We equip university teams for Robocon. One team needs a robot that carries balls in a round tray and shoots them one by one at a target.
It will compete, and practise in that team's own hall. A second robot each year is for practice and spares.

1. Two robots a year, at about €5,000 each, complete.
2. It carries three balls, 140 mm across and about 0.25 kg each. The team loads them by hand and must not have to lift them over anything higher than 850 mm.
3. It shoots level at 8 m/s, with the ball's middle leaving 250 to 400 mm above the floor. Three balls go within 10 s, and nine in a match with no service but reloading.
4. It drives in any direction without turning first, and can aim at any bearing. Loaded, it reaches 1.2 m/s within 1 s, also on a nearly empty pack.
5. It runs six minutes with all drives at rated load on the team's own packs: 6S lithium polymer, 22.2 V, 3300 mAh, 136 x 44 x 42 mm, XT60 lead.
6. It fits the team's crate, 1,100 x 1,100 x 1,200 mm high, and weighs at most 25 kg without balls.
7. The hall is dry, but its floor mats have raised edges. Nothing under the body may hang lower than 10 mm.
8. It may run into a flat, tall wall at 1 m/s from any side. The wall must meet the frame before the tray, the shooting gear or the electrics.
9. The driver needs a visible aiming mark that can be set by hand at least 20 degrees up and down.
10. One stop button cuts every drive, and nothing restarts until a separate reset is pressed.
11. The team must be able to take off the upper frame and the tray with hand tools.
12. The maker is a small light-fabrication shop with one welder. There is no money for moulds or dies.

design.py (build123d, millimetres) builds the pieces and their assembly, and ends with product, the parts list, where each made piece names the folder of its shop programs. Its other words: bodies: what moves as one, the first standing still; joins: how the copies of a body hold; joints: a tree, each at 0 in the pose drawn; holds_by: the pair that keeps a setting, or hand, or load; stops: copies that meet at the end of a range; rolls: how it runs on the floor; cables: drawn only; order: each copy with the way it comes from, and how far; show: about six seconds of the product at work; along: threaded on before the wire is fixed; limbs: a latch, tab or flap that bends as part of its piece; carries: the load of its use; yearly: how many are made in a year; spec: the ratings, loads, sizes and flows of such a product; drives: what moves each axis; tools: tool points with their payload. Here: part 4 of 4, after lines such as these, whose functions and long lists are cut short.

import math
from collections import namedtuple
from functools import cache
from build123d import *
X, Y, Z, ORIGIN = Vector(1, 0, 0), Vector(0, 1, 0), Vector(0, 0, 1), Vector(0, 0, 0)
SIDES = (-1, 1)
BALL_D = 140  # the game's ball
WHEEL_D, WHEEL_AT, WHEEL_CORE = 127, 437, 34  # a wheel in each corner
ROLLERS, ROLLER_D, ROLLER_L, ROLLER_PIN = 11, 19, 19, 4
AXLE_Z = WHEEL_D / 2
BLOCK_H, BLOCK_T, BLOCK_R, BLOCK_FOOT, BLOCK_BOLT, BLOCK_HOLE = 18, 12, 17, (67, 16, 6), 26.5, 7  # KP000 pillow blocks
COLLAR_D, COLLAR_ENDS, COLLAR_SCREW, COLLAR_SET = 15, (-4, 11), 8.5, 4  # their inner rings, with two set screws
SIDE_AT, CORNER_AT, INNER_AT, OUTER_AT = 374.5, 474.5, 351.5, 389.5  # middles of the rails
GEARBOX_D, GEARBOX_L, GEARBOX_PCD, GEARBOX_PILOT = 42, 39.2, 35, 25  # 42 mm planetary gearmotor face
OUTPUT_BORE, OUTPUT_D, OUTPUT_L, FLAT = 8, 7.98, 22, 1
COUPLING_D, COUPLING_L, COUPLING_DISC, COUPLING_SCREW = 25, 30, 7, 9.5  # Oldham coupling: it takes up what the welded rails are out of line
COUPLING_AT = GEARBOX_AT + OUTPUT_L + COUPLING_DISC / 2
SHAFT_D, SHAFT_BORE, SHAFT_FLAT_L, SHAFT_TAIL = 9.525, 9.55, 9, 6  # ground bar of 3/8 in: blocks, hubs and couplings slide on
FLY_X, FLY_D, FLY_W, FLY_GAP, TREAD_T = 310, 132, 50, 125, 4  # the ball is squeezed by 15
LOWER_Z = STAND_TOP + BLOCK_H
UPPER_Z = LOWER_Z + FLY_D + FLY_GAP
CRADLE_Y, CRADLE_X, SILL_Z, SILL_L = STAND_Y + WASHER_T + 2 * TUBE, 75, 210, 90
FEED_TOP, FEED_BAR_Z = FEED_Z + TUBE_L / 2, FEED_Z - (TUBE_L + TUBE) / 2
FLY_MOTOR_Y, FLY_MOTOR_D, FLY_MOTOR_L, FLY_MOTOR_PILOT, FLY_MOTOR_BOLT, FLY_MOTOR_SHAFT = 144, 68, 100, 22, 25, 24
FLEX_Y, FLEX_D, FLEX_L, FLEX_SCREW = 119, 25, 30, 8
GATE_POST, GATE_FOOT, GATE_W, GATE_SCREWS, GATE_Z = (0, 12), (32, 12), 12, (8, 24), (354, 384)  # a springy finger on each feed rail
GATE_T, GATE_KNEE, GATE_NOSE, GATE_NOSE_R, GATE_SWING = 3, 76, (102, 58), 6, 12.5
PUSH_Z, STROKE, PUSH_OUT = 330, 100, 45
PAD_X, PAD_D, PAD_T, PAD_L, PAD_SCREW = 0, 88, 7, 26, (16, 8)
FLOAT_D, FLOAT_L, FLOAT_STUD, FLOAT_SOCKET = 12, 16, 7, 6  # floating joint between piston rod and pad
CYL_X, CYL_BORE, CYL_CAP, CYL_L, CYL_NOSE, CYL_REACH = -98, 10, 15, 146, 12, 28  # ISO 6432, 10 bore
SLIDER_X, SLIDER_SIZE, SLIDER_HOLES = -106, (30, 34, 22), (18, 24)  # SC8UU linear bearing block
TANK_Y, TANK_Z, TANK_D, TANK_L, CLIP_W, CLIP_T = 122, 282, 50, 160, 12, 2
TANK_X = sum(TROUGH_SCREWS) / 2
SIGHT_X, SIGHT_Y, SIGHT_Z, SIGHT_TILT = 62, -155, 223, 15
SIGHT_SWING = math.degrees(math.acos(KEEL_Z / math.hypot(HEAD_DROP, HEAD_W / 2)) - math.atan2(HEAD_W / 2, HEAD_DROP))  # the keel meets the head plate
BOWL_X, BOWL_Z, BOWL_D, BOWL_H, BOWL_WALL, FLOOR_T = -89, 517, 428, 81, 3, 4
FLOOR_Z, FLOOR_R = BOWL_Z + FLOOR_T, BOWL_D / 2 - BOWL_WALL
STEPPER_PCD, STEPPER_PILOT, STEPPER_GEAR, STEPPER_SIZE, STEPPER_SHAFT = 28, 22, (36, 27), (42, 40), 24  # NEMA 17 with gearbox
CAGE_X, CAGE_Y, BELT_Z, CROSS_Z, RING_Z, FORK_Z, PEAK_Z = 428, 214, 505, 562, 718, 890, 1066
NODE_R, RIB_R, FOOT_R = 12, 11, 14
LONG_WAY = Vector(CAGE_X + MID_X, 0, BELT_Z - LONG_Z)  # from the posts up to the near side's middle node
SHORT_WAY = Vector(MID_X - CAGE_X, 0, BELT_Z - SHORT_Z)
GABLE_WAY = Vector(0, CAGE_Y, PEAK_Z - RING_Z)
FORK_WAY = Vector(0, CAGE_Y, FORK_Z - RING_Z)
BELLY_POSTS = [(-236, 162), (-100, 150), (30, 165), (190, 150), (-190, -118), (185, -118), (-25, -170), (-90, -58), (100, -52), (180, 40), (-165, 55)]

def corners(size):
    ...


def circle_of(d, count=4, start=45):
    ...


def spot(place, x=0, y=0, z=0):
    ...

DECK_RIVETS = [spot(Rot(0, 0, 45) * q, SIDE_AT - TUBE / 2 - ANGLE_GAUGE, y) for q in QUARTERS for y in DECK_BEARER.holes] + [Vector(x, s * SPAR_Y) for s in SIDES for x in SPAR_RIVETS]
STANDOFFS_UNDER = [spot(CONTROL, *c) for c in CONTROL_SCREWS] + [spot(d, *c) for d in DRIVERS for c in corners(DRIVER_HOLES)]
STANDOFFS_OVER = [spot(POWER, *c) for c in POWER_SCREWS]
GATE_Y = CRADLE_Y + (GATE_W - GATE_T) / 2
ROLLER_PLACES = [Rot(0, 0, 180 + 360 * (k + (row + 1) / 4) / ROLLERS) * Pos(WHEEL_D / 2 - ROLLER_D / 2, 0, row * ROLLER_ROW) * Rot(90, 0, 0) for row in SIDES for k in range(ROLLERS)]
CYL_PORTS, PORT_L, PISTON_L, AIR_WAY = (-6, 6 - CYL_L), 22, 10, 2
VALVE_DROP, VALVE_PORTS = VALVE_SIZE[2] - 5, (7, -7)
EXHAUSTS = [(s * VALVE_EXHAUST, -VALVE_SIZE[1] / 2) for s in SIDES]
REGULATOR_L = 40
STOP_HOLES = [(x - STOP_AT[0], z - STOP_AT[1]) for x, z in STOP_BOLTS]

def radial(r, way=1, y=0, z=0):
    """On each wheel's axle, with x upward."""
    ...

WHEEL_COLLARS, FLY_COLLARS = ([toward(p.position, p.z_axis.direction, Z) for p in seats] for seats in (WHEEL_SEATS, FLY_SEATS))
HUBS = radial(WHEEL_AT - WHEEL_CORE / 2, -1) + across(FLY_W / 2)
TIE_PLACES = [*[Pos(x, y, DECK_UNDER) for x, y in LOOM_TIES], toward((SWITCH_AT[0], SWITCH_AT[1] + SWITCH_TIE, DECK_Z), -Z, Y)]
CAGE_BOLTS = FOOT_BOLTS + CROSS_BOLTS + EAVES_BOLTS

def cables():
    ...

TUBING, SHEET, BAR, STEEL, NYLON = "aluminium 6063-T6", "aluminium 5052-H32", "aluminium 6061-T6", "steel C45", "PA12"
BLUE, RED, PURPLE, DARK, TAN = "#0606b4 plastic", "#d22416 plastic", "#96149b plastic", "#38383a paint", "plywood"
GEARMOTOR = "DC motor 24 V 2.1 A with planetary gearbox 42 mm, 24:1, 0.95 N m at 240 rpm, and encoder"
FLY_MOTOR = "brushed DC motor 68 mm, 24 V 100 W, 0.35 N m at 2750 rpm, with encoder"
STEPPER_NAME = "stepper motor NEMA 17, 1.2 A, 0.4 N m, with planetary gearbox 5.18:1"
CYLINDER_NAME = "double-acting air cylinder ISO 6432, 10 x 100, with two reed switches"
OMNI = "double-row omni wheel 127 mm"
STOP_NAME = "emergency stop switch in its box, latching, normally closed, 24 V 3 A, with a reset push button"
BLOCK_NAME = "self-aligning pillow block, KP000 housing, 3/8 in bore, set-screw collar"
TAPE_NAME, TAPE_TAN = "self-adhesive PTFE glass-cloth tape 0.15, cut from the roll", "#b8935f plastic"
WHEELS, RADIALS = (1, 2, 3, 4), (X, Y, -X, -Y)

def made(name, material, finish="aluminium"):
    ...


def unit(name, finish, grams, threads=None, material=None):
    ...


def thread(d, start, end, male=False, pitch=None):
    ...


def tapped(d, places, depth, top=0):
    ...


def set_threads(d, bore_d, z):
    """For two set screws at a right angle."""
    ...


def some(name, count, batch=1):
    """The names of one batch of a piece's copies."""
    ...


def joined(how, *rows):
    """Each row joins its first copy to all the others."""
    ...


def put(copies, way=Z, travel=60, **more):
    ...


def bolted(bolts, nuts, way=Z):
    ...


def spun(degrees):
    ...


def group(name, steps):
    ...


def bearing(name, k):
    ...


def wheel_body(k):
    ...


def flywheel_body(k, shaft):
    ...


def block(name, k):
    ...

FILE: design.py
def set_pair(name, k, place):
    """The two set screws of a hub or collar that lies so."""
    return [put(screw, way, 12) for screw, way in zip(some(name, 2, k), (place.x_axis.direction, place.y_axis.direction))]


def block_nuts(k):
    return [put(some("Block washer", 4, k), Z, 15), put(some("Block nut", 4, k), Z, 15)]


def drive_steps(k, out):
    """A wheel's axle and motor are built on the bench, and lowered into their corner."""
    inner, outer, hub, coupling = 2 * k - 1, 2 * k, HUBS[k - 1], radial(COUPLING_AT)[k - 1]
    return [group(f"motor {k}", [put([f"Drive {part}-{k}" for part in ("gearbox", "motor", "encoder", "output")]), put(f"Motor plate-{k}", out, 30),
                                 put(some("Gearbox screw", 4, k), out, 20), put(f"Drive strap-{k}", -out, 70)]),
            group(f"drive {k}", [put(f"Wheel shaft-{k}"), put(f"Hub-{k}", out, 90), *set_pair("Hub set screw", k, hub), put([f"Omni body-{k}", *some("Omni roller", 2 * ROLLERS, k)], out, 70),
                                 put(some("Hub bolt", 4, k), out, 50), put(block("Wheel", inner), -out, 45), put(block("Wheel", outer), out, 25),
                                 *[step for n in (inner, outer) for step in set_pair("Collar screw", n, WHEEL_COLLARS[n - 1])],
                                 put(f"Wheel coupling-{k}", -out, 25), put(f"@motor {k}", -out, 25), *[step for n in (inner, outer) for step in set_pair("Coupling screw", n, coupling)]]),
            put(some("Long sleeve", 2, k), -out, 25), put(f"@drive {k}", Z, 120), put(some("Wheel block bolt", 4, k), -Z, 40), *block_nuts(k),
            put(some("Motor plate bolt", 2, k), -out, 35), put(some("Motor plate nut", 2, k), out, 9), *bolted(some("Strap bolt", 2, k), some("Strap nut", 2, k))]


def flywheel_steps(k, shaft):
    near, far = 2 * k - 1, 2 * k
    return [put([f"Flywheel motor-{k}", f"Flywheel motor shaft-{k}"], Y, 130), put(some("Face screw", 2, k), -Y, 20), put(f"Flexible coupling-{k}", -Y, 25), put(f"Flexible coupling screw-{far}", Z, 20),
            group(f"axle {k}", [put(f"Flywheel-{k}"), put(f"Flywheel tread-{k}", Y, 60), put(f"Hub-{k + 4}", Y, 20), put(some("Hub bolt", 4, k + 4), -Y, 60), put(shaft, Y, 160),
                                *set_pair("Hub set screw", k + 4, HUBS[k + 3]), put(block("Flywheel", near), -Y, 25), put(block("Flywheel", far), Y, 80),
                                *[step for n in (near, far) for step in set_pair("Collar screw", len(WHEEL_COLLARS) + n, FLY_COLLARS[n - 1])]]),
            {"put": [f"@axle {k}"], "path": [[0, -16, 0], [0, 0, 120]]},
            *[{"put": some("Flywheel block bolt", 2, n), "path": [[0, 0, -40], [0, s * 60, 0]]} for n, s in zip((near, far), SIDES)], *block_nuts(k + 4), put(f"Flexible coupling screw-{near}", Z, 20)]


def flywheel_guard_steps(k, name, way):
    return [put(some("Short sleeve", 2, 2 * k + 2), -Z, 20), put(some("Short sleeve", 2, 2 * k + 3), Z, 20), put(name, way, 120),
            *bolted(some("Flywheel guard bolt", 4, k), some("Flywheel guard nut", 4, k))]


def cage_bolts(*numbers):
    return [step for k in numbers for step in bolted(f"Cage bolt-{k}", f"Cage nut-{k}", CAGE_BOLTS[k - 1].z_axis.direction)]


def gate(name, k, side):
    return [group(f"gate {k}", [put(name), put(some("Gate insert", 2, k), -Z, 15), put(f"Gate tape-{k}", Y * -side, 15)]), put(f"@gate {k}"), put(some("Gate screw", 2, k), -Z, 30)]


def cage_side(name, k, turn, middle, long, long_node, tray_node, sleeve=()):
    """Braces first; the rail and the posts are pushed through the nodes last, and the feet close up against the lowest nodes."""
    up_long, up_short = (Vector(turn * way.X, 0, way.Z) for way in (LONG_WAY, SHORT_WAY))
    return group(name, [put(middle), put(long, -up_long), put(f"Short brace-{k}", -up_short), put(long_node, -up_long, 90), put(f"Short brace node-{k}", -up_short, 70),
                        put(f"Long tube-{k}", X, 700), *[put(s, -X, 400) for s in sleeve], put(tray_node, -X, 90), put(f"Rail node-{k}", X, 50),
                        put(some("Cage post", 2, k), Z, 600), put(some("Foot node", 2, k), -Z, 50)])


def gable(name, k, top, crown, rafter, way, eaves, rings):
    """The beam is pushed in through the far node once the rafters and their nodes are on."""
    down_to = [Vector(0, s * way.Y, -way.Z) for s in SIDES]
    return group(name, [put(f"Mast-{k}"), *[put(c, Z, 240) for c in crown], put(top, Z), *[put(f"{rafter}-{i + 1}", w) for i, w in enumerate(down_to)], put(f"Tee node-{k}", -Z),
                        *[put(e, w, 70) for e, w in zip(eaves, down_to)], put(f"Gable beam-{k}", Y, 520), put(f"Beam plug-{k}", Y),
                        *[put(f"{part}-{r}", Vector(3 - 2 * k, s, 0), 70) for r, s in zip(rings, SIDES) for part in ("Corner tube", "Wing node")]])


SIDE_RAILS = [(f"Side rail-{k}", f"Side rail-{(k + 2) % 4 + 1}") for k in WHEELS]
ROLLER_AXES = [((k - 1) * len(ROLLER_PLACES) + n, k, (w * p).z_axis) for k, w in zip(WHEELS, radial(WHEEL_AT)) for n, p in enumerate(ROLLER_PLACES, 1)]
DRIVE_UP = 400
ROLLING = {f"roller {n}": round(math.degrees(2 * DRIVE_UP / ROLLER_D) * pin.direction.Y) for n, k, pin in ROLLER_AXES if k % 2 and pin.position.Z < ROLLER_D / 2 + 0.1}
POSTS = ["Sensor post-1", *some("Cradle post", 3)]  # rear near, rear far, front near, front far
FEED_RAILS = ["Near feed rail-1", "Far feed rail-1"]
TIES = some("Loom tie", len(TIE_PLACES))  # the last is on top of the deck
FLY_SHAFTS = ["Lower shaft-1", "Upper shaft-1"]
FINGERS, GATES = ["Near gate finger-1", "Far gate finger-1"], ["near gate", "far gate"]
BELLY_STANDOFFS = some("Belly standoff", len(BELLY_POSTS))
STANDOFFS, BOARD_SCREWS = (some(name, len(STANDOFFS_UNDER + STANDOFFS_OVER)) for name in ("Standoff", "Board screw"))  # the last four are the power board's

product = {
    "name": "Robocon ball-shooting robot with rotating tray",
    "yearly": 2,
    "pieces": {
        **made("Side rail", BAR),
        **made("Corner rail", BAR),
        **made("Inner rail", BAR),
        **made("Front rail", BAR),
        **made("Outer rail", BAR),
        **made("Cage stub", BAR),
        **made("Deck bearer", BAR),
        **made("Deck spar", BAR),
        **made("Deck", SHEET, "#909092 paint"),
        "Deck rivet": {"bought": "RIVET 4x3.1"},
        "Drive gearbox": unit(GEARMOTOR, "#3c3c3e paint", 200, tapped(4, circle_of(GEARBOX_PCD), 6)),
        "Drive motor": unit(GEARMOTOR, "zinc steel", 320),
        "Drive encoder": unit(GEARMOTOR, "#333335 plastic", 15),
        "Drive output": unit(GEARMOTOR, "steel", 15),
        **made("Motor plate", SHEET),
        "Gearbox screw": {"bought": "ISO4762 M4x8"},
        "Motor plate bolt": {"bought": "ISO4762 M4x30"},
        "Motor plate nut": {"bought": "ISO10511 M4"},
        **made("Drive strap", "PETG", RED),
        "Strap bolt": {"bought": "ISO7380 M4x22"},
        "Strap nut": {"bought": "ISO10511 M4"},
        "Wheel coupling": unit("Oldham coupling D25 L30, bores 8 and 3/8 in, 3 N m rated, 6 peak, 1.9 mm offset, 3 degrees", "aluminium", 27,
                               set_threads(COUPLING_D, OUTPUT_BORE, -COUPLING_SCREW) + set_threads(COUPLING_D, SHAFT_BORE, COUPLING_SCREW)),
        "Coupling screw": {"bought": "ISO4026 M4x6"},
        **made("Wheel shaft", STEEL, "steel"),
        "Wheel block": unit(BLOCK_NAME, "zinc steel", 54),
        "Wheel bearing inner": unit(BLOCK_NAME, "steel", 11, set_threads(COLLAR_D, SHAFT_BORE, COLLAR_SCREW)),
        "Collar screw": {"bought": "ISO4026 M4x4"},
        "Wheel block bolt": {"bought": "ISO4762 M5x16"},
        "Block washer": {"bought": "ISO7089 M5"},
        "Block nut": {"bought": "ISO7040 M5"},
        "Omni body": unit(OMNI, "#202022 plastic", 240, material="PA6"),
        "Omni roller": unit(OMNI, "#e8e8f0 plastic", 5.5, material="TPU"),
        **made("Hub", BAR),
        "Hub set screw": {"bought": "ISO4026 M5x8"},
        "Hub bolt": {"bought": "ISO4762 M4x40"},
        **made("Stand foot", SHEET),
        **made("Stand leg", BAR),
        **made("Stand side", BAR),
        **made("Stand end", BAR),
        **made("Lower outrigger", BAR),
        **made("Face plate", SHEET),
        "Stand rear bolt": {"bought": "ISO4762 M4x16"},
        "Stand front bolt": {"bought": "ISO4762 M4x30"},
        "Stand nut": {"bought": "ISO10511 M4"},
        **made("Cradle sill", BAR),
        **made("Sensor post", BAR),
        **made("Cradle post", BAR),
        **made("Cradle tie", BAR),
        **made("Cradle side", BAR),
        **made("Cradle end", BAR),
        **made("Hanger", BAR),
        "Hanger bolt": {"bought": "ISO4762 M5x35"},
        "Hanger washer": {"bought": "ISO7089 M5"},
        "Hanger shim": {"bought": "ISO7089 M5"},
        "Hanger nut": {"bought": "ISO7040 M5"},
        **made("Near feed rail", BAR),
        **made("Far feed rail", BAR),
        **made("Feed bar", BAR),
        **made("Cylinder plate", SHEET),
        **made("Upper outrigger", BAR),
        **made("Outrigger knee", BAR),
        **made("Flywheel", "PETG", RED),
        "Flywheel tread": unit("endless rubber band 50 x 4, 108 inside, 55 Shore A", "#e0281a rubber", 88, material="rubber NR"),
        **made("Lower shaft", STEEL, "steel"),
        **made("Upper shaft", STEEL, "steel"),
        "Flywheel block": unit(BLOCK_NAME, "zinc steel", 54),
        "Flywheel bearing inner": unit(BLOCK_NAME, "steel", 11, set_threads(COLLAR_D, SHAFT_BORE, COLLAR_SCREW)),
        "Flywheel block bolt": {"bought": "ISO4762 M5x16"},
        "Flexible coupling": unit("flexible beam coupling D25 L30, bores 3/8 in and 8", "aluminium", 30, [thread(4, (FLEX_D / 2, 0, s * FLEX_SCREW), (d / 2, 0, s * FLEX_SCREW)) for s, d in zip(SIDES, (SHAFT_BORE, OUTPUT_BORE))]),
        "Flexible coupling screw": {"bought": "ISO4026 M4x6"},
        "Flywheel motor": unit(FLY_MOTOR, "#3e3e40 paint", 985, tapped(5, [(0, s * FLY_MOTOR_BOLT) for s in SIDES], 10)),
        "Flywheel motor shaft": unit(FLY_MOTOR, "steel", 14),
        "Face screw": {"bought": "ISO4762 M5x12"},
        **made("Flywheel strap", "PETG", BLUE),
        "Flywheel strap bolt": {"bought": "ISO4762 M5x45"},
        "Flywheel strap nut": {"bought": "ISO7040 M5"},
        **made("Lower flywheel guard", "PETG", BLUE),
        **made("Upper flywheel guard", "PETG", BLUE),
        "Flywheel guard bolt": {"bought": "ISO4762 M4x25"},
        "Flywheel guard nut": {"bought": "ISO10511 M4"},
        **made("Long sleeve", TUBING),
        **made("Short sleeve", TUBING),
        **made("Wide sleeve", TUBING),
        **made("Trough", SHEET, "#808082 paint"),
        **made("Ball ridge", NYLON, "#808082 plastic"),
        **made("Near gate finger", NYLON, "#808082 plastic"),
        **made("Far gate finger", NYLON, "#808082 plastic"),
        "Gate tape": unit(TAPE_NAME, TAPE_TAN, 0.2, material="PTFE"),
        "Gate insert": {"bought": "INSERT M4x8"},
        "Gate screw": {"bought": "ISO4762 M4x8"},
        "Trough screw": {"bought": "ISO7380 M4x22"},
        "Trough nut": {"bought": "ISO10511 M4"},
        "Air cylinder": unit(CYLINDER_NAME, "aluminium", 55, [thread(CYL_NOSE, (0, 0, 0), (0, 0, 12), True, 1.25)]),
        "Piston rod": unit(CYLINDER_NAME, "steel", 18, [thread(4, (0, 0, CYL_REACH - 12), (0, 0, CYL_REACH), True)]),
        "Reed switch": unit(CYLINDER_NAME, "black plastic", 4),
        "Nose nut": {"bought": "ISO4035 M12x1.25"},
        **made("Cylinder rest", NYLON, "#808082 plastic"),
        "Rod nut": {"bought": "ISO4035 M4"},
        "Floating joint": unit("floating joint for air cylinders M4, 0.5 mm offset, 5 degrees", "steel", 10,
                               [thread(4, (0, 0, 0), (0, 0, FLOAT_STUD), True), thread(4, (0, 0, -FLOAT_L), (0, 0, FLOAT_SOCKET - FLOAT_L))]),
        **made("Pusher pad", NYLON, "#c8741e plastic"),
        "Pad tape": unit(TAPE_NAME, TAPE_TAN, 0.7, material="PTFE"),
        "Pad insert": {"bought": "INSERT M4x8"},
        **made("Pusher yoke", SHEET),
        "Yoke screw": {"bought": "ISO7380 M4x10"},
        "Slider": unit("linear ball bearing block SC8UU", "aluminium", 52, tapped(4, corners(SLIDER_HOLES), 8, SLIDER_SIZE[2] / 2)),
        "Guide rod": unit("hardened and ground shaft 8 h6 x 160", "chrome", 63, material="hardened shaft steel"),
        **made("Rod post", BAR),
        "Rod post screw": {"bought": "ISO4762 M4x8"},
        "Rod set screw": {"bought": "ISO4026 M4x6"},
        "Air valve": unit("5/2 solenoid valve 24 V 1 W, M5 ports with 4 mm push-in fittings", "aluminium", 70, [thread(5, (x, y, -VALVE_DROP), (x, y, 6 - VALVE_DROP)) for x, y in EXHAUSTS]),
        "Valve bolt": {"bought": "ISO4762 M3x22"},
        "Valve nut": {"bought": "ISO10511 M3"},
        "Exhaust throttle": unit("exhaust throttle valve M5 with silencer", "brass", 4, [thread(5, (0, 0, 0), (0, 0, -5), True)]),
        "Tank clip": unit("rubber-lined P-clip DIN 3016, 50 x 12", "zinc steel", 25),
        "Air tank": unit("air reservoir 0.25 l, 10 bar, with filling valve and 7 bar safety valve", "aluminium", 170, [thread(10, (-TANK_L / 2, 0, 0), (8 - TANK_L / 2, 0, 0), False, 1)]),
        "Air regulator": unit("miniature pressure regulator 0 to 6 bar, set to 3", "black plastic", 50, [thread(10, (0, 0, 0), (7, 0, 0), True, 1)]),
        **made("Sensor housing", NYLON, BLUE),
        "Housing bolt": {"bought": "ISO4762 M4x35"},
        "Housing nut": {"bought": "ISO10511 M4"},
        "Rangefinder": unit("time-of-flight rangefinder 5 V 0.3 W, I2C, 16 mm barrel", "aluminium", 10),
        "Ball sensor": unit("diffuse photoelectric sensor 5 V 0.1 W, 8 mm barrel", "black plastic", 4),
        **made("Pedestal base", SHEET),
        "Pedestal screw": {"bought": "ISO7380 M4x6"},
        **made("Pedestal leg", BAR),
        **made("Pedestal rail", BAR),
        **made("Pedestal strut", BAR),
        **made("Pedestal head", SHEET),
        **made("Sight lug", SHEET),
        **made("Sight holder", NYLON, RED),
        "Sight bolt": {"bought": "ISO7380 M5x25"},
        "Sight washer": {"bought": "ISO7089 M5"},
        "Sight wing nut": {"bought": "DIN315 M5"},
        "Laser": unit("aiming laser module 5 V 0.2 W, class 2, 18 x 65", "aluminium", 30),
        "Laser insert": {"bought": "INSERT M4x8"},
        "Laser screw": {"bought": "ISO4026 M4x12"},
        **made("Bowl floor", "ABS", PURPLE),
        **made("Bowl wall", "ABS", PURPLE),
        **made("Outlet", NYLON, PURPLE),
        **made("Near tray arm", NYLON, PURPLE),
        **made("Far tray arm", NYLON, PURPLE),
        "Rib screw": {"bought": "ISO10642 M4x30"},
        "Rib nut": {"bought": "ISO10511 M4"},
        "Arm bolt": {"bought": "ISO4762 M4x30"},
        "Arm nut": {"bought": "ISO10511 M4"},
        **made("Divider mount", NYLON, PURPLE),
        "Mount screw": {"bought": "ISO10642 M4x16"},
        "Mount nut": {"bought": "ISO10511 M4"},
        "Stepper": unit(STEPPER_NAME, "blackened steel", 430, tapped(3, circle_of(STEPPER_PCD), 6)),
        "Stepper output": unit(STEPPER_NAME, "steel", 15),
        "Stepper screw": {"bought": "ISO4762 M3x8"},
        "Divider bearing outer": {"bought": "BEARING 6805"},
        "Divider bearing inner": {"bought": "BEARING 6805"},
        **made("Divider hub", BAR, "#96149b paint"),
        "Divider set screw": {"bought": "ISO4026 M4x6"},
        "Home magnet": {"bought": "MAGNET 6x3"},
        "Home switch": unit("Hall switch 5 V 0.03 W, 6 mm barrel", "black plastic", 2),
        **made("Divider core", "beech", TAN),
        **made("Vane", "plywood", TAN),
        "Vane tape": unit(TAPE_NAME, TAPE_TAN, 18, material="PTFE"),
        **made("Foot node", NYLON, BLUE),
        **made("Cage post", TUBING, DARK),
        **made("Long brace node", NYLON, BLUE),
        **made("Arch node", NYLON, BLUE),
        **made("Short brace node", NYLON, BLUE),
        **made("Middle node", NYLON, BLUE),
        **made("Stop node", NYLON, BLUE),
        **made("Long brace", TUBING, DARK),
        **made("Arch brace", TUBING, DARK),
        **made("Short brace", TUBING, DARK),
        **made("Long tube", TUBING, DARK),
        **made("Tray rest", NYLON, BLUE),
        **made("Rail node", NYLON, BLUE),
        **made("Near tray node", NYLON, BLUE),
        **made("Far tray node", NYLON, BLUE),
        **made("Cross tube", TUBING, DARK),
        **made("Rear near node", NYLON, BLUE),
        **made("Rear far node", NYLON, BLUE),
        **made("Front near node", NYLON, BLUE),
        **made("Front far node", NYLON, BLUE),
        **made("Gable beam", TUBING, DARK),
        **made("Beam plug", NYLON, BLUE),
        **made("Tee node", NYLON, BLUE),
        **made("Mast", TUBING, DARK),
        **made("Rear rafter", TUBING, DARK),
        **made("Front rafter", TUBING, DARK),
        **made("Peak node", NYLON, BLUE),
        **made("Elbow node", NYLON, BLUE),
        **made("Fork node", NYLON, BLUE),
        **made("Corner tube", TUBING, DARK),
        **made("Wing node", NYLON, BLUE),
        **made("Wing tube", TUBING, DARK),
        "Cage bolt": {"bought": "ISO7380 M4x30"},
        "Cage nut": {"bought": "ISO10511 M4"},
        **made("Battery pad", "rubber NR", "black rubber"),
        "Battery": unit("lithium polymer battery pack 6S 22.2 V 3300 mAh 40C, with protection and thermistor, XT60 lead", "black plastic", 510),
        "Battery strap": unit("hook-and-loop strap 20 x 250", "black fabric", 5, material="fabric"),
        **made("Battery guard", NYLON, "black plastic"),
        "Guard bolt": {"bought": "ISO4762 M4x12"},
        "Guard nut": {"bought": "ISO10511 M4"},
        "Main switch": unit("battery isolator switch 48 V 50 A", "black plastic", 70),
        "Switch bolt": {"bought": "ISO4762 M4x12"},
        "Switch nut": {"bought": "ISO10511 M4"},
        "Stop box": unit(STOP_NAME, "yellow plastic", 95, [thread(4, (x, 0, z), (x, -8, z)) for x, z in STOP_HOLES]),
        "Stop button": unit(STOP_NAME, "red plastic", 15),
        "Reset button": unit(STOP_NAME, "green plastic", 10),
        "Stop bolt": {"bought": "ISO4762 M4x30"},
        **made("Power board", "FR4", "green plastic"),
        **made("Control board", "FR4", "green plastic"),
        "Motor driver": unit("dual H-bridge motor driver module 6.5 to 36 V, 14 A a channel, with adjustable current limit", "#5a1e78 plastic", 45),
        "Standoff": {"bought": "STANDOFF M3x8"},
        "Board screw": {"bought": "ISO7380 M3x8"},
        "Radio": unit("2.4 GHz game controller receiver 5 V 0.2 W", "black plastic", 8),
        "Gyro": unit("gyro module 5 V 0.05 W, I2C", "black plastic", 5),
        "Loom grommet": unit("rubber grommet 28 in 34", "black rubber", 3, material="rubber"),
        "Laser grommet": unit("rubber grommet 6 in 10", "black rubber", 0.5, material="rubber"),
        "Loom tie": unit("cable tie 4.8 on a self-adhesive mount 19 x 19", "black plastic", 2, material="PA6"),
        "Belly standoff": {"bought": "STANDOFF M3x30"},
        **made("Belly plate", "ABS", "black plastic"),
        "Belly screw": {"bought": "ISO7380 M3x8"},
    },
    "bodies": {
        "frame": [],
        **{f"wheel {k}": wheel_body(k) for k in WHEELS},
        **{f"roller {n}": [f"Omni roller-{n}"] for n, _, _ in ROLLER_AXES},
        "lower flywheel": flywheel_body(1, FLY_SHAFTS[0]),
        "upper flywheel": flywheel_body(2, FLY_SHAFTS[1]),
        "divider": ["Divider hub-1", "Divider core-1", "Divider set screw-1", "Divider bearing inner-1", "Home magnet-1", "Stepper output-1", *some("Vane", 3), *some("Vane tape", 3)],
        "pusher": ["Piston rod-1", "Rod nut-1", "Floating joint-1", "Pusher pad-1", "Pad tape-1", "Pusher yoke-1", *some("Pad insert", 3), *some("Slider", 2), *some("Yoke screw", 10)],
        "sight": ["Sight holder-1", "Sight bolt-1", "Sight washer-1", "Sight wing nut-1", "Laser-1", "Laser insert-1", "Laser screw-1"],
    },
    # Bolts have lock nuts; set screws, screws in tapped metal and the cylinder's two nuts go on with thread locker.
    "joins": [
        # TIG welds; the tubes' holes for bolts and rivets are drilled afterwards
        *joined("weld", *[[rail, *SIDE_RAILS[k - 1]] for k in WHEELS for rail in (f"Corner rail-{k}", f"Inner rail-{k}", f"Outer rail-{k - 1}" if k > 1 else "Front rail-1")],
                *[[f"Side rail-{k}", f"Deck bearer-{k}", f"Cage stub-{stub}"] for k, stub in zip(WHEELS, (3, 4, 1, 2))], *[[spar, "Inner rail-1", "Inner rail-3"] for spar in some("Deck spar", 2)],
                *[[f"Stand leg-{k + 1}", f"Stand foot-{k + 1}", f"Stand side-{k % 2 + 1}", f"Stand end-{k // 2 + 1}"] for k in range(4)], *[[side, *some("Stand end", 2)] for side in some("Stand side", 2)],
                ["Stand side-2", *some("Lower outrigger", 2)], ["Face plate-1", *some("Lower outrigger", 2)],
                *[[post, f"Cradle sill-{k % 2 + 1}", f"Cradle tie-{k % 2 + 1}", f"Cradle side-{k % 2 + 1}"] for k, post in enumerate(POSTS)], *[[side, *some("Cradle end", 2)] for side in some("Cradle side", 2)],
                *[[f"Cradle sill-{k}", *some("Hanger", 2, k)] for k in (1, 2)], *[[rail, post, *some("Feed bar", 2)] for rail, post in zip(FEED_RAILS, POSTS)], ["Feed bar-2", "Cylinder plate-1"],
                *[[f"Upper outrigger-{k}", "Cradle side-2", "Face plate-2", f"Outrigger knee-{k}"] for k in (1, 2)], ["Outrigger knee-1", POSTS[1]], ["Outrigger knee-2", POSTS[3]],
                *[[f"Pedestal leg-{k + 1}", "Pedestal base-1", f"Pedestal rail-{k % 2 + 1}", f"Pedestal rail-{k // 2 + 3}"] for k in range(4)],
                *[[f"Pedestal rail-{k}", "Pedestal rail-3", "Pedestal rail-4"] for k in (1, 2)],
                *[[f"Pedestal strut-{k}", f"Pedestal rail-{rail}", "Pedestal head-1"] for k, rail in zip(WHEELS, (4, 2, 3, 1))], ["Pedestal head-1", "Sight lug-1"]),
        *joined("press", ["Divider hub-1", "Divider bearing inner-1"], ["Deck-1", *STANDOFFS, *BELLY_STANDOFFS], ["Pusher pad-1", *some("Pad insert", 3)], ["Sight holder-1", "Laser insert-1"],
                *[[finger, *some("Gate insert", 2, k)] for k, finger in enumerate(FINGERS, 1)]),
        # epoxy in the cage's sockets, except where a cross bolt holds
        *joined("glue", *[[f"Foot node-{k}", f"Cage post-{k}"] for k in WHEELS],
                ["Cage post-1", "Long brace node-1", "Near tray node-1"], ["Cage post-2", "Short brace node-1", "Rail node-1"],
                ["Cage post-3", "Arch node-1", "Rail node-2"], ["Cage post-4", "Short brace node-2", "Far tray node-1"],
                ["Long brace-1", "Long brace node-1", "Middle node-1"], ["Short brace-1", "Short brace node-1", "Middle node-1"],
                ["Arch brace-1", "Arch node-1", "Stop node-1"], ["Short brace-2", "Short brace node-2", "Stop node-1"],
                ["Long tube-1", "Near tray node-1", "Tray rest-1", "Middle node-1", "Rail node-1"], ["Long tube-2", "Far tray node-1", "Stop node-1", "Rail node-2"], ["Long tube-3", "Peak node-1", "Elbow node-1"],
                ["Far tray node-1", *some("Cross tube", 2)],
                ["Gable beam-1", "Rear near node-1", "Tee node-1", "Rear far node-1", "Beam plug-1"], ["Gable beam-2", "Front near node-1", "Tee node-2", "Front far node-1", "Beam plug-2"],
                ["Mast-1", "Tee node-1", "Peak node-1"], ["Mast-2", "Tee node-2", "Fork node-1", "Elbow node-1"],
                ["Rear rafter-1", "Peak node-1", "Rear near node-1"], ["Rear rafter-2", "Peak node-1", "Rear far node-1"],
                ["Front rafter-1", "Fork node-1", "Front near node-1"], ["Front rafter-2", "Fork node-1", "Front far node-1"],
                *[[f"Corner tube-{k}", f"Wing node-{k}", f"{eaves} node-1"] for k, eaves in zip(WHEELS, ("Front far", "Rear far", "Rear near", "Front near"))],
                ["Wing tube-1", "Wing node-3", "Wing node-4"], ["Wing tube-2", "Wing node-1", "Wing node-2"]),
        # solvent cement, epoxy, contact adhesive under the stretched treads, and the tapes' own adhesive
        *joined("glue", ["Bowl floor-1", "Bowl wall-1", "Outlet-1"], *[[vane, "Divider hub-1", "Divider core-1"] for vane in some("Vane", 3)], ["Divider hub-1", "Home magnet-1"],
                ["Divider mount-1", "Home switch-1"], ["Sensor housing-1", "Rangefinder-1"], ["Ball ridge-1", "Trough-1", "Ball sensor-1"], ["Feed bar-1", "Cylinder rest-1"],
                *[[f"Vane-{k}", f"Vane tape-{k}"] for k in (1, 2, 3)], ["Pusher pad-1", "Pad tape-1"], *[[finger, f"Gate tape-{k}"] for k, finger in enumerate(FINGERS, 1)],
                ["Flywheel-1", "Flywheel tread-1"], ["Flywheel-2", "Flywheel tread-2"], ["Deck-1", "Radio-1", "Gyro-1", "Battery pad-1", *TIES]),
        *joined("clamp", ["Air tank-1", *some("Tank clip", 2)]),
        *joined("tie", *[[strap, "Battery-1", "Deck-1"] for strap in some("Battery strap", 2)]),
        *joined("snap", ["Deck-1", *some("Loom grommet", 2), "Laser grommet-1"]),
    ],
    "joints": [
        *[{"name": f"wheel {k}", "type": "hinge", "on": "frame", "moves": f"wheel {k}", "at": list(out * WHEEL_AT + Z * AXLE_Z), "axis": list(out)} for k, out in zip(WHEELS, RADIALS)],
        {"name": "lower flywheel", "type": "hinge", "on": "frame", "moves": "lower flywheel", "at": [FLY_X, 0, LOWER_Z], "axis": [0, 1, 0]},
        {"name": "upper flywheel", "type": "hinge", "on": "frame", "moves": "upper flywheel", "at": [FLY_X, 0, UPPER_Z], "axis": [0, -1, 0]},
        {"name": "divider", "type": "hinge", "on": "frame", "moves": "divider", "at": [BOWL_X, 0, FLOOR_Z], "axis": [0, 0, 1]},
        {"name": "pusher", "type": "slide", "on": "frame", "moves": "pusher", "at": [CYL_X, 0, PUSH_Z], "axis": [1, 0, 0], "range": [-PUSH_OUT, STROKE - PUSH_OUT]},
        {"name": "sight tilt", "type": "hinge", "on": "frame", "moves": "sight", "at": [SIGHT_X, SIGHT_Y, SIGHT_Z], "axis": [0, -1, 0],
         "range": [round(s * SIGHT_SWING - SIGHT_TILT, 1) for s in SIDES], "holds_by": ["Sight holder-1", "Sight lug-1"]},
        *[{"name": f"roller {n}", "type": "hinge", "on": f"wheel {k}", "moves": f"roller {n}", "at": list(pin.position), "axis": list(pin.direction)} for n, k, pin in ROLLER_AXES],
    ],
    "stops": [*[{"joint": "pusher", "at": end, "between": ["Piston rod-1", "Air cylinder-1"]} for end in (-PUSH_OUT, STROKE - PUSH_OUT)],
              *[{"joint": "sight tilt", "at": round(s * SIGHT_SWING - SIGHT_TILT, 1), "between": ["Sight holder-1", "Pedestal head-1"]} for s in SIDES]],
    # The gate holds the waiting ball against the base's braking; the pusher forces it through with about 8 N.
    "limbs": [{"name": name, "of": finger, "box": [[GATE_POST[1] + 3, -2 * CRADLE_Y, GATE_Z[0] - FEED_TOP - 1], [GATE_NOSE[0] + 2 * GATE_NOSE_R, 2 * CRADLE_Y, GATE_Z[1] - FEED_TOP + 1]],
               "at": [GATE_POST[1] + 3, s * GATE_Y, sum(GATE_Z) / 2 - FEED_TOP], "axis": [0, 0, s], "range": [0, GATE_SWING], "with": [f"Gate tape-{k}"]}
              for k, s, name, finger in zip((1, 2), SIDES, GATES, FINGERS)],
    # Speeds are at 24 V; the pack falls from 25.2 to 21. Wheels: 240 rpm is 1.6 m/s at the rim.
    # Flywheels, which spin only while the driver holds down the firing button: a ball takes a third of their speed, so 1750 rpm throws at 8 m/s, the limit that the controller keeps.
    # The peaks are at the drivers' current limits. Divider: a third of a turn in one second drops one ball; faster, the vane would catch it.
    # Pusher, at 3 bar: 23 N out, 18 N back; the exhaust throttles set its speed.
    "drives": [
        *[{"joint": f"wheel {k}", "by": [f"Drive gearbox-{k}", f"Drive output-{k}"], "rated": 0.95, "peak": 2.9, "speed": 1440} for k in WHEELS],
        *[{"joint": f"{name} flywheel", "by": [f"Flywheel motor-{k}", f"Flywheel motor shaft-{k}"], "rated": 0.35, "peak": 0.7, "speed": 16500} for k, name in ((1, "lower"), (2, "upper"))],
        {"joint": "divider", "by": ["Stepper-1", "Stepper output-1"], "rated": 1.5, "peak": 1.8, "speed": 120},
        {"joint": "pusher", "by": ["Air cylinder-1", "Piston rod-1"], "rated": 18, "peak": 23, "speed": 500},
    ],
    "tools": [{"on": "Bowl floor-1", "at": [BOWL_X, 0, FLOOR_Z + BALL_D / 2], "payload_kg": 0.75}, {"on": "Pusher pad-1", "at": [PAD_X, 0, PUSH_Z], "payload_kg": 0.25}],
    "carries": [{"on": ["Bowl floor-1"], "newtons": 7.5}],
    "rolls": {"along": [1, 0, 0], "wheels": [[f"wheel {k}", *some("Omni roller", 2 * ROLLERS, k)] for k in (2, 4)]},
    # Rails
    #   battery, 22.2 V, 3.3 Ah: XT60 on the power board, 40 A fuse, main switch; 20 A with all drives at their rated load, 50 A for half a second if all start at once.
    #   wheels, 26 A peak: changeover relay K1 (30 A), then a 15 A fuse and a feeder of 2.5 mm2 for each of drivers 1 and 2.
    #   flywheels, 22 A peak: changeover relay K2 (30 A), then a 20 A fuse and a feeder of 2.5 mm2 for driver 3.
    #   auxiliary, 22.2 V, 2 A fuse: through the stop button's contact to both relays' coils, the stepper and the valve (three cores down the far short brace).
    #   logic, 22.2 V, 2 A fuse: to the control board's step-down regulator, which gives 5 V, 3 A.
    # Stop: the auxiliary rail is dead at once, and each relay turns its rail from the pack onto a brake resistor of 1.5 ohms. The two rails are apart,
    #   so the flywheels can't feed the wheels. The relays hold themselves in from the wheels' rail: after a stop only the reset button closes them again.
    # Loads
    #   wheel motors 1 and 2: driver 2; 3 and 4: driver 1 (2.1 A rated, limit set to 6.5 A); two cores of 1.5 mm2 each, under the deck.
    #   flywheel motors: driver 3 (5.5 A rated, limit set to 11 A); two cores of 1.5 mm2 each, through the front grommet.
    #     The controller switches off a motor whose encoder has stood for half a second under power, and all of them if the radio drops.
    #   stepper: DRV8825 on the control board, from the auxiliary rail (1.2 A); four cores through the rear grommet.
    #   valve: transistor on the control board, from the auxiliary rail (45 mA); two cores through the front grommet.
    #   laser: transistor on the control board, 5 V; two cores through the pedestal, on pins 1 and 3 of a three-way plug.
    # Inputs, each at the control board's socket of its name
    #   four wheel encoders and two flywheel encoders (four cores), two reed switches (two), ball sensor and home switch (three),
    #   rangefinder and gyro (I2C, four), radio (serial, four). The auxiliary rail is sensed, so the controller knows of a stop.
    "cables": cables(),
    "order": [
        # base
        put("Side rail-1"), *[put(name) for k in (2, 3, 4) for name in (f"Corner rail-{k}", f"Side rail-{k}")], put("Corner rail-1"),
        put(["Front rail-1", *some("Outer rail", 3)]), put(some("Inner rail", 4)), put(some("Cage stub", 4)), put(some("Deck bearer", 4)), put(some("Deck spar", 2)),
        group("deck", [put("Deck-1"), put(STANDOFFS[:-4], Z, 15), put(BELLY_STANDOFFS, Z, 35), put(STANDOFFS[-4:], -Z, 15), put([*some("Loom grommet", 2), "Laser grommet-1"], Z, 10)]),
        put("@deck"), put(some("Deck rivet", len(DECK_RIVETS)), Z, 15),
        *[step for k, out in zip(WHEELS, RADIALS) for step in drive_steps(k, out)],
        # electrics
        put(["Control board-1", *some("Motor driver", 3), "Gyro-1", *TIES[:-1]], -Z, 30), put(BOARD_SCREWS[:-4], -Z, 15), put(["Power board-1", "Battery pad-1", "Main switch-1", "Radio-1", TIES[-1]]), put("Battery-1"),
        put(BOARD_SCREWS[-4:], Z, 15), *bolted(some("Switch bolt", 2), some("Switch nut", 2)), put(some("Battery strap", 2), in_place="threaded"),
        put("Battery guard-1"), *bolted(some("Guard bolt", 2), some("Guard nut", 2)),
        # sight
        group("pedestal", [put("Pedestal base-1"), put(some("Pedestal leg", 4)), put(some("Pedestal rail", 2)), put(some("Pedestal rail", 2, 2)), put(some("Pedestal strut", 4)),
                           put("Pedestal head-1"), put("Sight lug-1")]),
        put("@pedestal"), put(some("Pedestal screw", 4), -Z, 15),
        group("sight", [put("Sight holder-1"), put("Laser insert-1", Y, 15), put("Laser-1", spot(Rot(0, -SIGHT_TILT, 0), 1)), put("Laser screw-1", Y, 20)]),
        put("@sight"), put("Sight bolt-1", -Y), put("Sight washer-1", Y, 15), put("Sight wing nut-1", Y, 15),
        # launcher
        group("stand", [put("Stand side-1"), put(some("Stand end", 2)), put("Stand side-2"), put(some("Stand leg", 4), -Z), put(some("Stand foot", 4), -Z), put(some("Lower outrigger", 2), Y),
                        put(some("Wide sleeve", 2), -Y, 20), put(some("Wide sleeve", 2, 2), Y, 20), put("Face plate-1"), *flywheel_steps(1, FLY_SHAFTS[0]), *flywheel_guard_steps(1, "Lower flywheel guard-1", -Z)]),
        put(some("Long sleeve", 2, 5), Z, 25), put("@stand", Z, 120), *bolted(some("Stand rear bolt", 2), some("Stand nut", 2), -Z), *bolted(some("Stand front bolt", 2), some("Stand nut", 2, 2)),
        group("cradle", [put("Cradle side-1"), put(some("Cradle end", 2)), put("Cradle side-2"), put(POSTS, -Z), put(some("Cradle sill", 2), -Z), put("Cradle tie-1", -Y), put("Cradle tie-2", Y),
                         put(some("Hanger", 4), -Z), put(FEED_RAILS, -X), put(some("Feed bar", 2), -Z), put("Cylinder plate-1", X), put(some("Upper outrigger", 2), Y), put(some("Outrigger knee", 2), Y),
                         put("Face plate-2"), *flywheel_steps(2, FLY_SHAFTS[1]), *flywheel_guard_steps(2, "Upper flywheel guard-1", Z), put(some("Wide sleeve", 2, 3), Z, 20), put("Flywheel strap-1", Y), *bolted(some("Flywheel strap bolt", 2), some("Flywheel strap nut", 2)),
                         put("Air valve-1", -Z), *bolted(some("Valve bolt", 2), some("Valve nut", 2), Y), put(some("Exhaust throttle", 2), -Z, 15),
                         put(["Rod post-2", "Rod post-4"]), put(["Rod post screw-2", "Rod post screw-4"], -Z, 30), put(some("Guide rod", 2), -X, 30), put(some("Slider", 2), -X, 110),
                         put(["Rod post-1", "Rod post-3"], -X, 30), put(["Rod post screw-1", "Rod post screw-3"], -Z, 30), put(some("Rod set screw", 4), Z, 15),
                         put(["Air cylinder-1", "Piston rod-1", *some("Reed switch", 2)], -X, 100), put("Nose nut-1", X, 90), put("Rod nut-1", X, 20), put("Floating joint-1", X, 20),
                         {"put": ["Cylinder rest-1"], "path": [[20, 0, 0], [0, 0, -40]]},
                         group("pad", [put("Pusher pad-1"), put("Pad insert-1", -X, 15), put(["Pad insert-2", "Pad insert-3"], Z, 15), put("Pad tape-1", X, 10)]),
                         put("@pad", X, 30), put("Pusher yoke-1"), put(some("Yoke screw", 10), Z, 15),
                         put(some("Short sleeve", 2), Y, 20), put(some("Short sleeve", 2, 2), -Y, 20), put(some("Short sleeve", 2, 3), -Y, 20),
                         *[step for k, s, finger in zip((1, 2), SIDES, FINGERS) for step in gate(finger, k, s)],
                         group("trough", [put("Trough-1"), put("Ball ridge-1"), put("Ball sensor-1", Z, 40)]),
                         put("@trough", -Z, 150), put(some("Trough screw", 2), Y, 30), put(some("Trough nut", 2), -Y, 12), put(some("Trough screw", 2, 2), -Y, 30),
                         group("air", [put("Air tank-1"), put("Tank clip-1", -X, 30), put("Tank clip-2", X, 50), put("Air regulator-1", -X, 15)]), put("@air", Y, 20), put(some("Trough nut", 2, 2), Y, 12),
                         group("sensors", [put("Sensor housing-1"), put("Rangefinder-1", X, 30)]), put("@sensors", -Y, 30),
                         *bolted(some("Housing bolt", 2), some("Housing nut", 2), -Y)]),
        put("@cradle", Z, 150), put(some("Hanger shim", 4), -Z, 30),
        *[step for k, s in zip((1, 2), SIDES) for step in (put(some("Hanger washer", 2, k), Y * s, 200), put(some("Hanger bolt", 2, k), Y * s, 230), put(some("Hanger nut", 2, k), Y * -s, 10))],
        # cage sides and tray
        cage_side("far side", 2, -1, "Stop node-1", "Arch brace-1", "Arch node-1", "Far tray node-1"), put("@far side", Y, 120), *cage_bolts(3, 4), put(some("Cross tube", 2), -Y, 100),
        put(["Stop box-1", "Stop button-1", "Reset button-1"], Y, 30), put(some("Stop bolt", 2), -Y, 40),
        cage_side("near side", 1, 1, "Middle node-1", "Long brace-1", "Long brace node-1", "Near tray node-1", ["Tray rest-1"]), put("@near side", -Y, 120), *cage_bolts(1, 2, 5, 6),
        group("hub", [put("Divider hub-1"), put("Home magnet-1", -X, 10), put(bearing("Divider", 1), -Z, 25)]),
        group("indexer", [put("Divider mount-1"), put(["Stepper-1", "Stepper output-1"], -Z, 40), put(some("Stepper screw", 4), Z, 50), put("@hub", Z, 50), put("Divider set screw-1", -X, 30), put("Home switch-1", -X, 25)]),
        group("tray", [put("Bowl floor-1"), put("Bowl wall-1", Z, 20), put("@indexer", -Z, 20), *bolted(some("Mount screw", 4), some("Mount nut", 4)), put("Outlet-1", -Z, 120),
                       put(["Near tray arm-1", "Far tray arm-1"], -Z, 80), *bolted(some("Rib screw", 4), some("Rib nut", 4)), put("Divider core-1", Z, 20), *[put(vane, Z, 100) for vane in some("Vane", 3)],
                       put(some("Vane tape", 3), Z, 150)]),
        {"put": ["@tray"], "path": [[85, 0, 0], [0, 0, 330]]}, *bolted(some("Arm bolt", 2), some("Arm nut", 2), -Y), *bolted(some("Arm bolt", 2, 2), some("Arm nut", 2, 2), Y),
        # roof
        gable("rear gable", 1, "Peak node-1", [], "Rear rafter", GABLE_WAY, ["Rear near node-1", "Rear far node-1"], (3, 2)),

        gable("front gable", 2, "Elbow node-1", ["Fork node-1"], "Front rafter", FORK_WAY, ["Front near node-1", "Front far node-1"], (4, 1)),
        group("roof", [put("@rear gable"), put([*some("Wing tube", 2), "Long tube-3"], X, 70), put("@front gable", X, 70)]), put("@roof", Z, 70), *cage_bolts(7, 8, 9, 10),
        # once it is wired
        put("Belly plate-1", -Z, 10), put(some("Belly screw", len(BELLY_POSTS)), -Z, 10),
    ],
    "show": [{"move": {"roll": DRIVE_UP, "pusher": -PUSH_OUT, **ROLLING}, "seconds": 1.5},
             {"move": {"wheel 1": 180, "wheel 3": 180, "sight tilt": -SIGHT_TILT}, "seconds": 0.8},
             {"move": {"divider": 120, **spun(900)}, "seconds": 1.6},
             {"move": {"pusher": STROKE - PUSH_OUT, **dict.fromkeys(GATES, GATE_SWING), **spun(1440)}, "seconds": 0.5, "steady": True},
             {"move": {"pusher": -PUSH_OUT, **dict.fromkeys(GATES, 0), **spun(1980)}, "seconds": 0.5, "steady": True},
             {"move": {"divider": 240, **spun(3060)}, "seconds": 1, "steady": True},
             {"move": {"pusher": STROKE - PUSH_OUT, **dict.fromkeys(GATES, GATE_SWING), **spun(3600)}, "seconds": 0.5, "steady": True}],
    "spec": {"grams": 20900, "volts": 22.2, "size": [2 * CORNER_AT + BLOCK_FOOT[1], 2 * CORNER_AT + BLOCK_FOOT[1], PEAK_Z + NODE_R],
             "flows": [{"of": "air", "bar": 6, "in": [TANK_X, TANK_Y, TANK_Z], "out": [TANK_X - TANK_L / 2 - REGULATOR_L + 2, TANK_Y, TANK_Z], "bore": AIR_WAY}]},
}
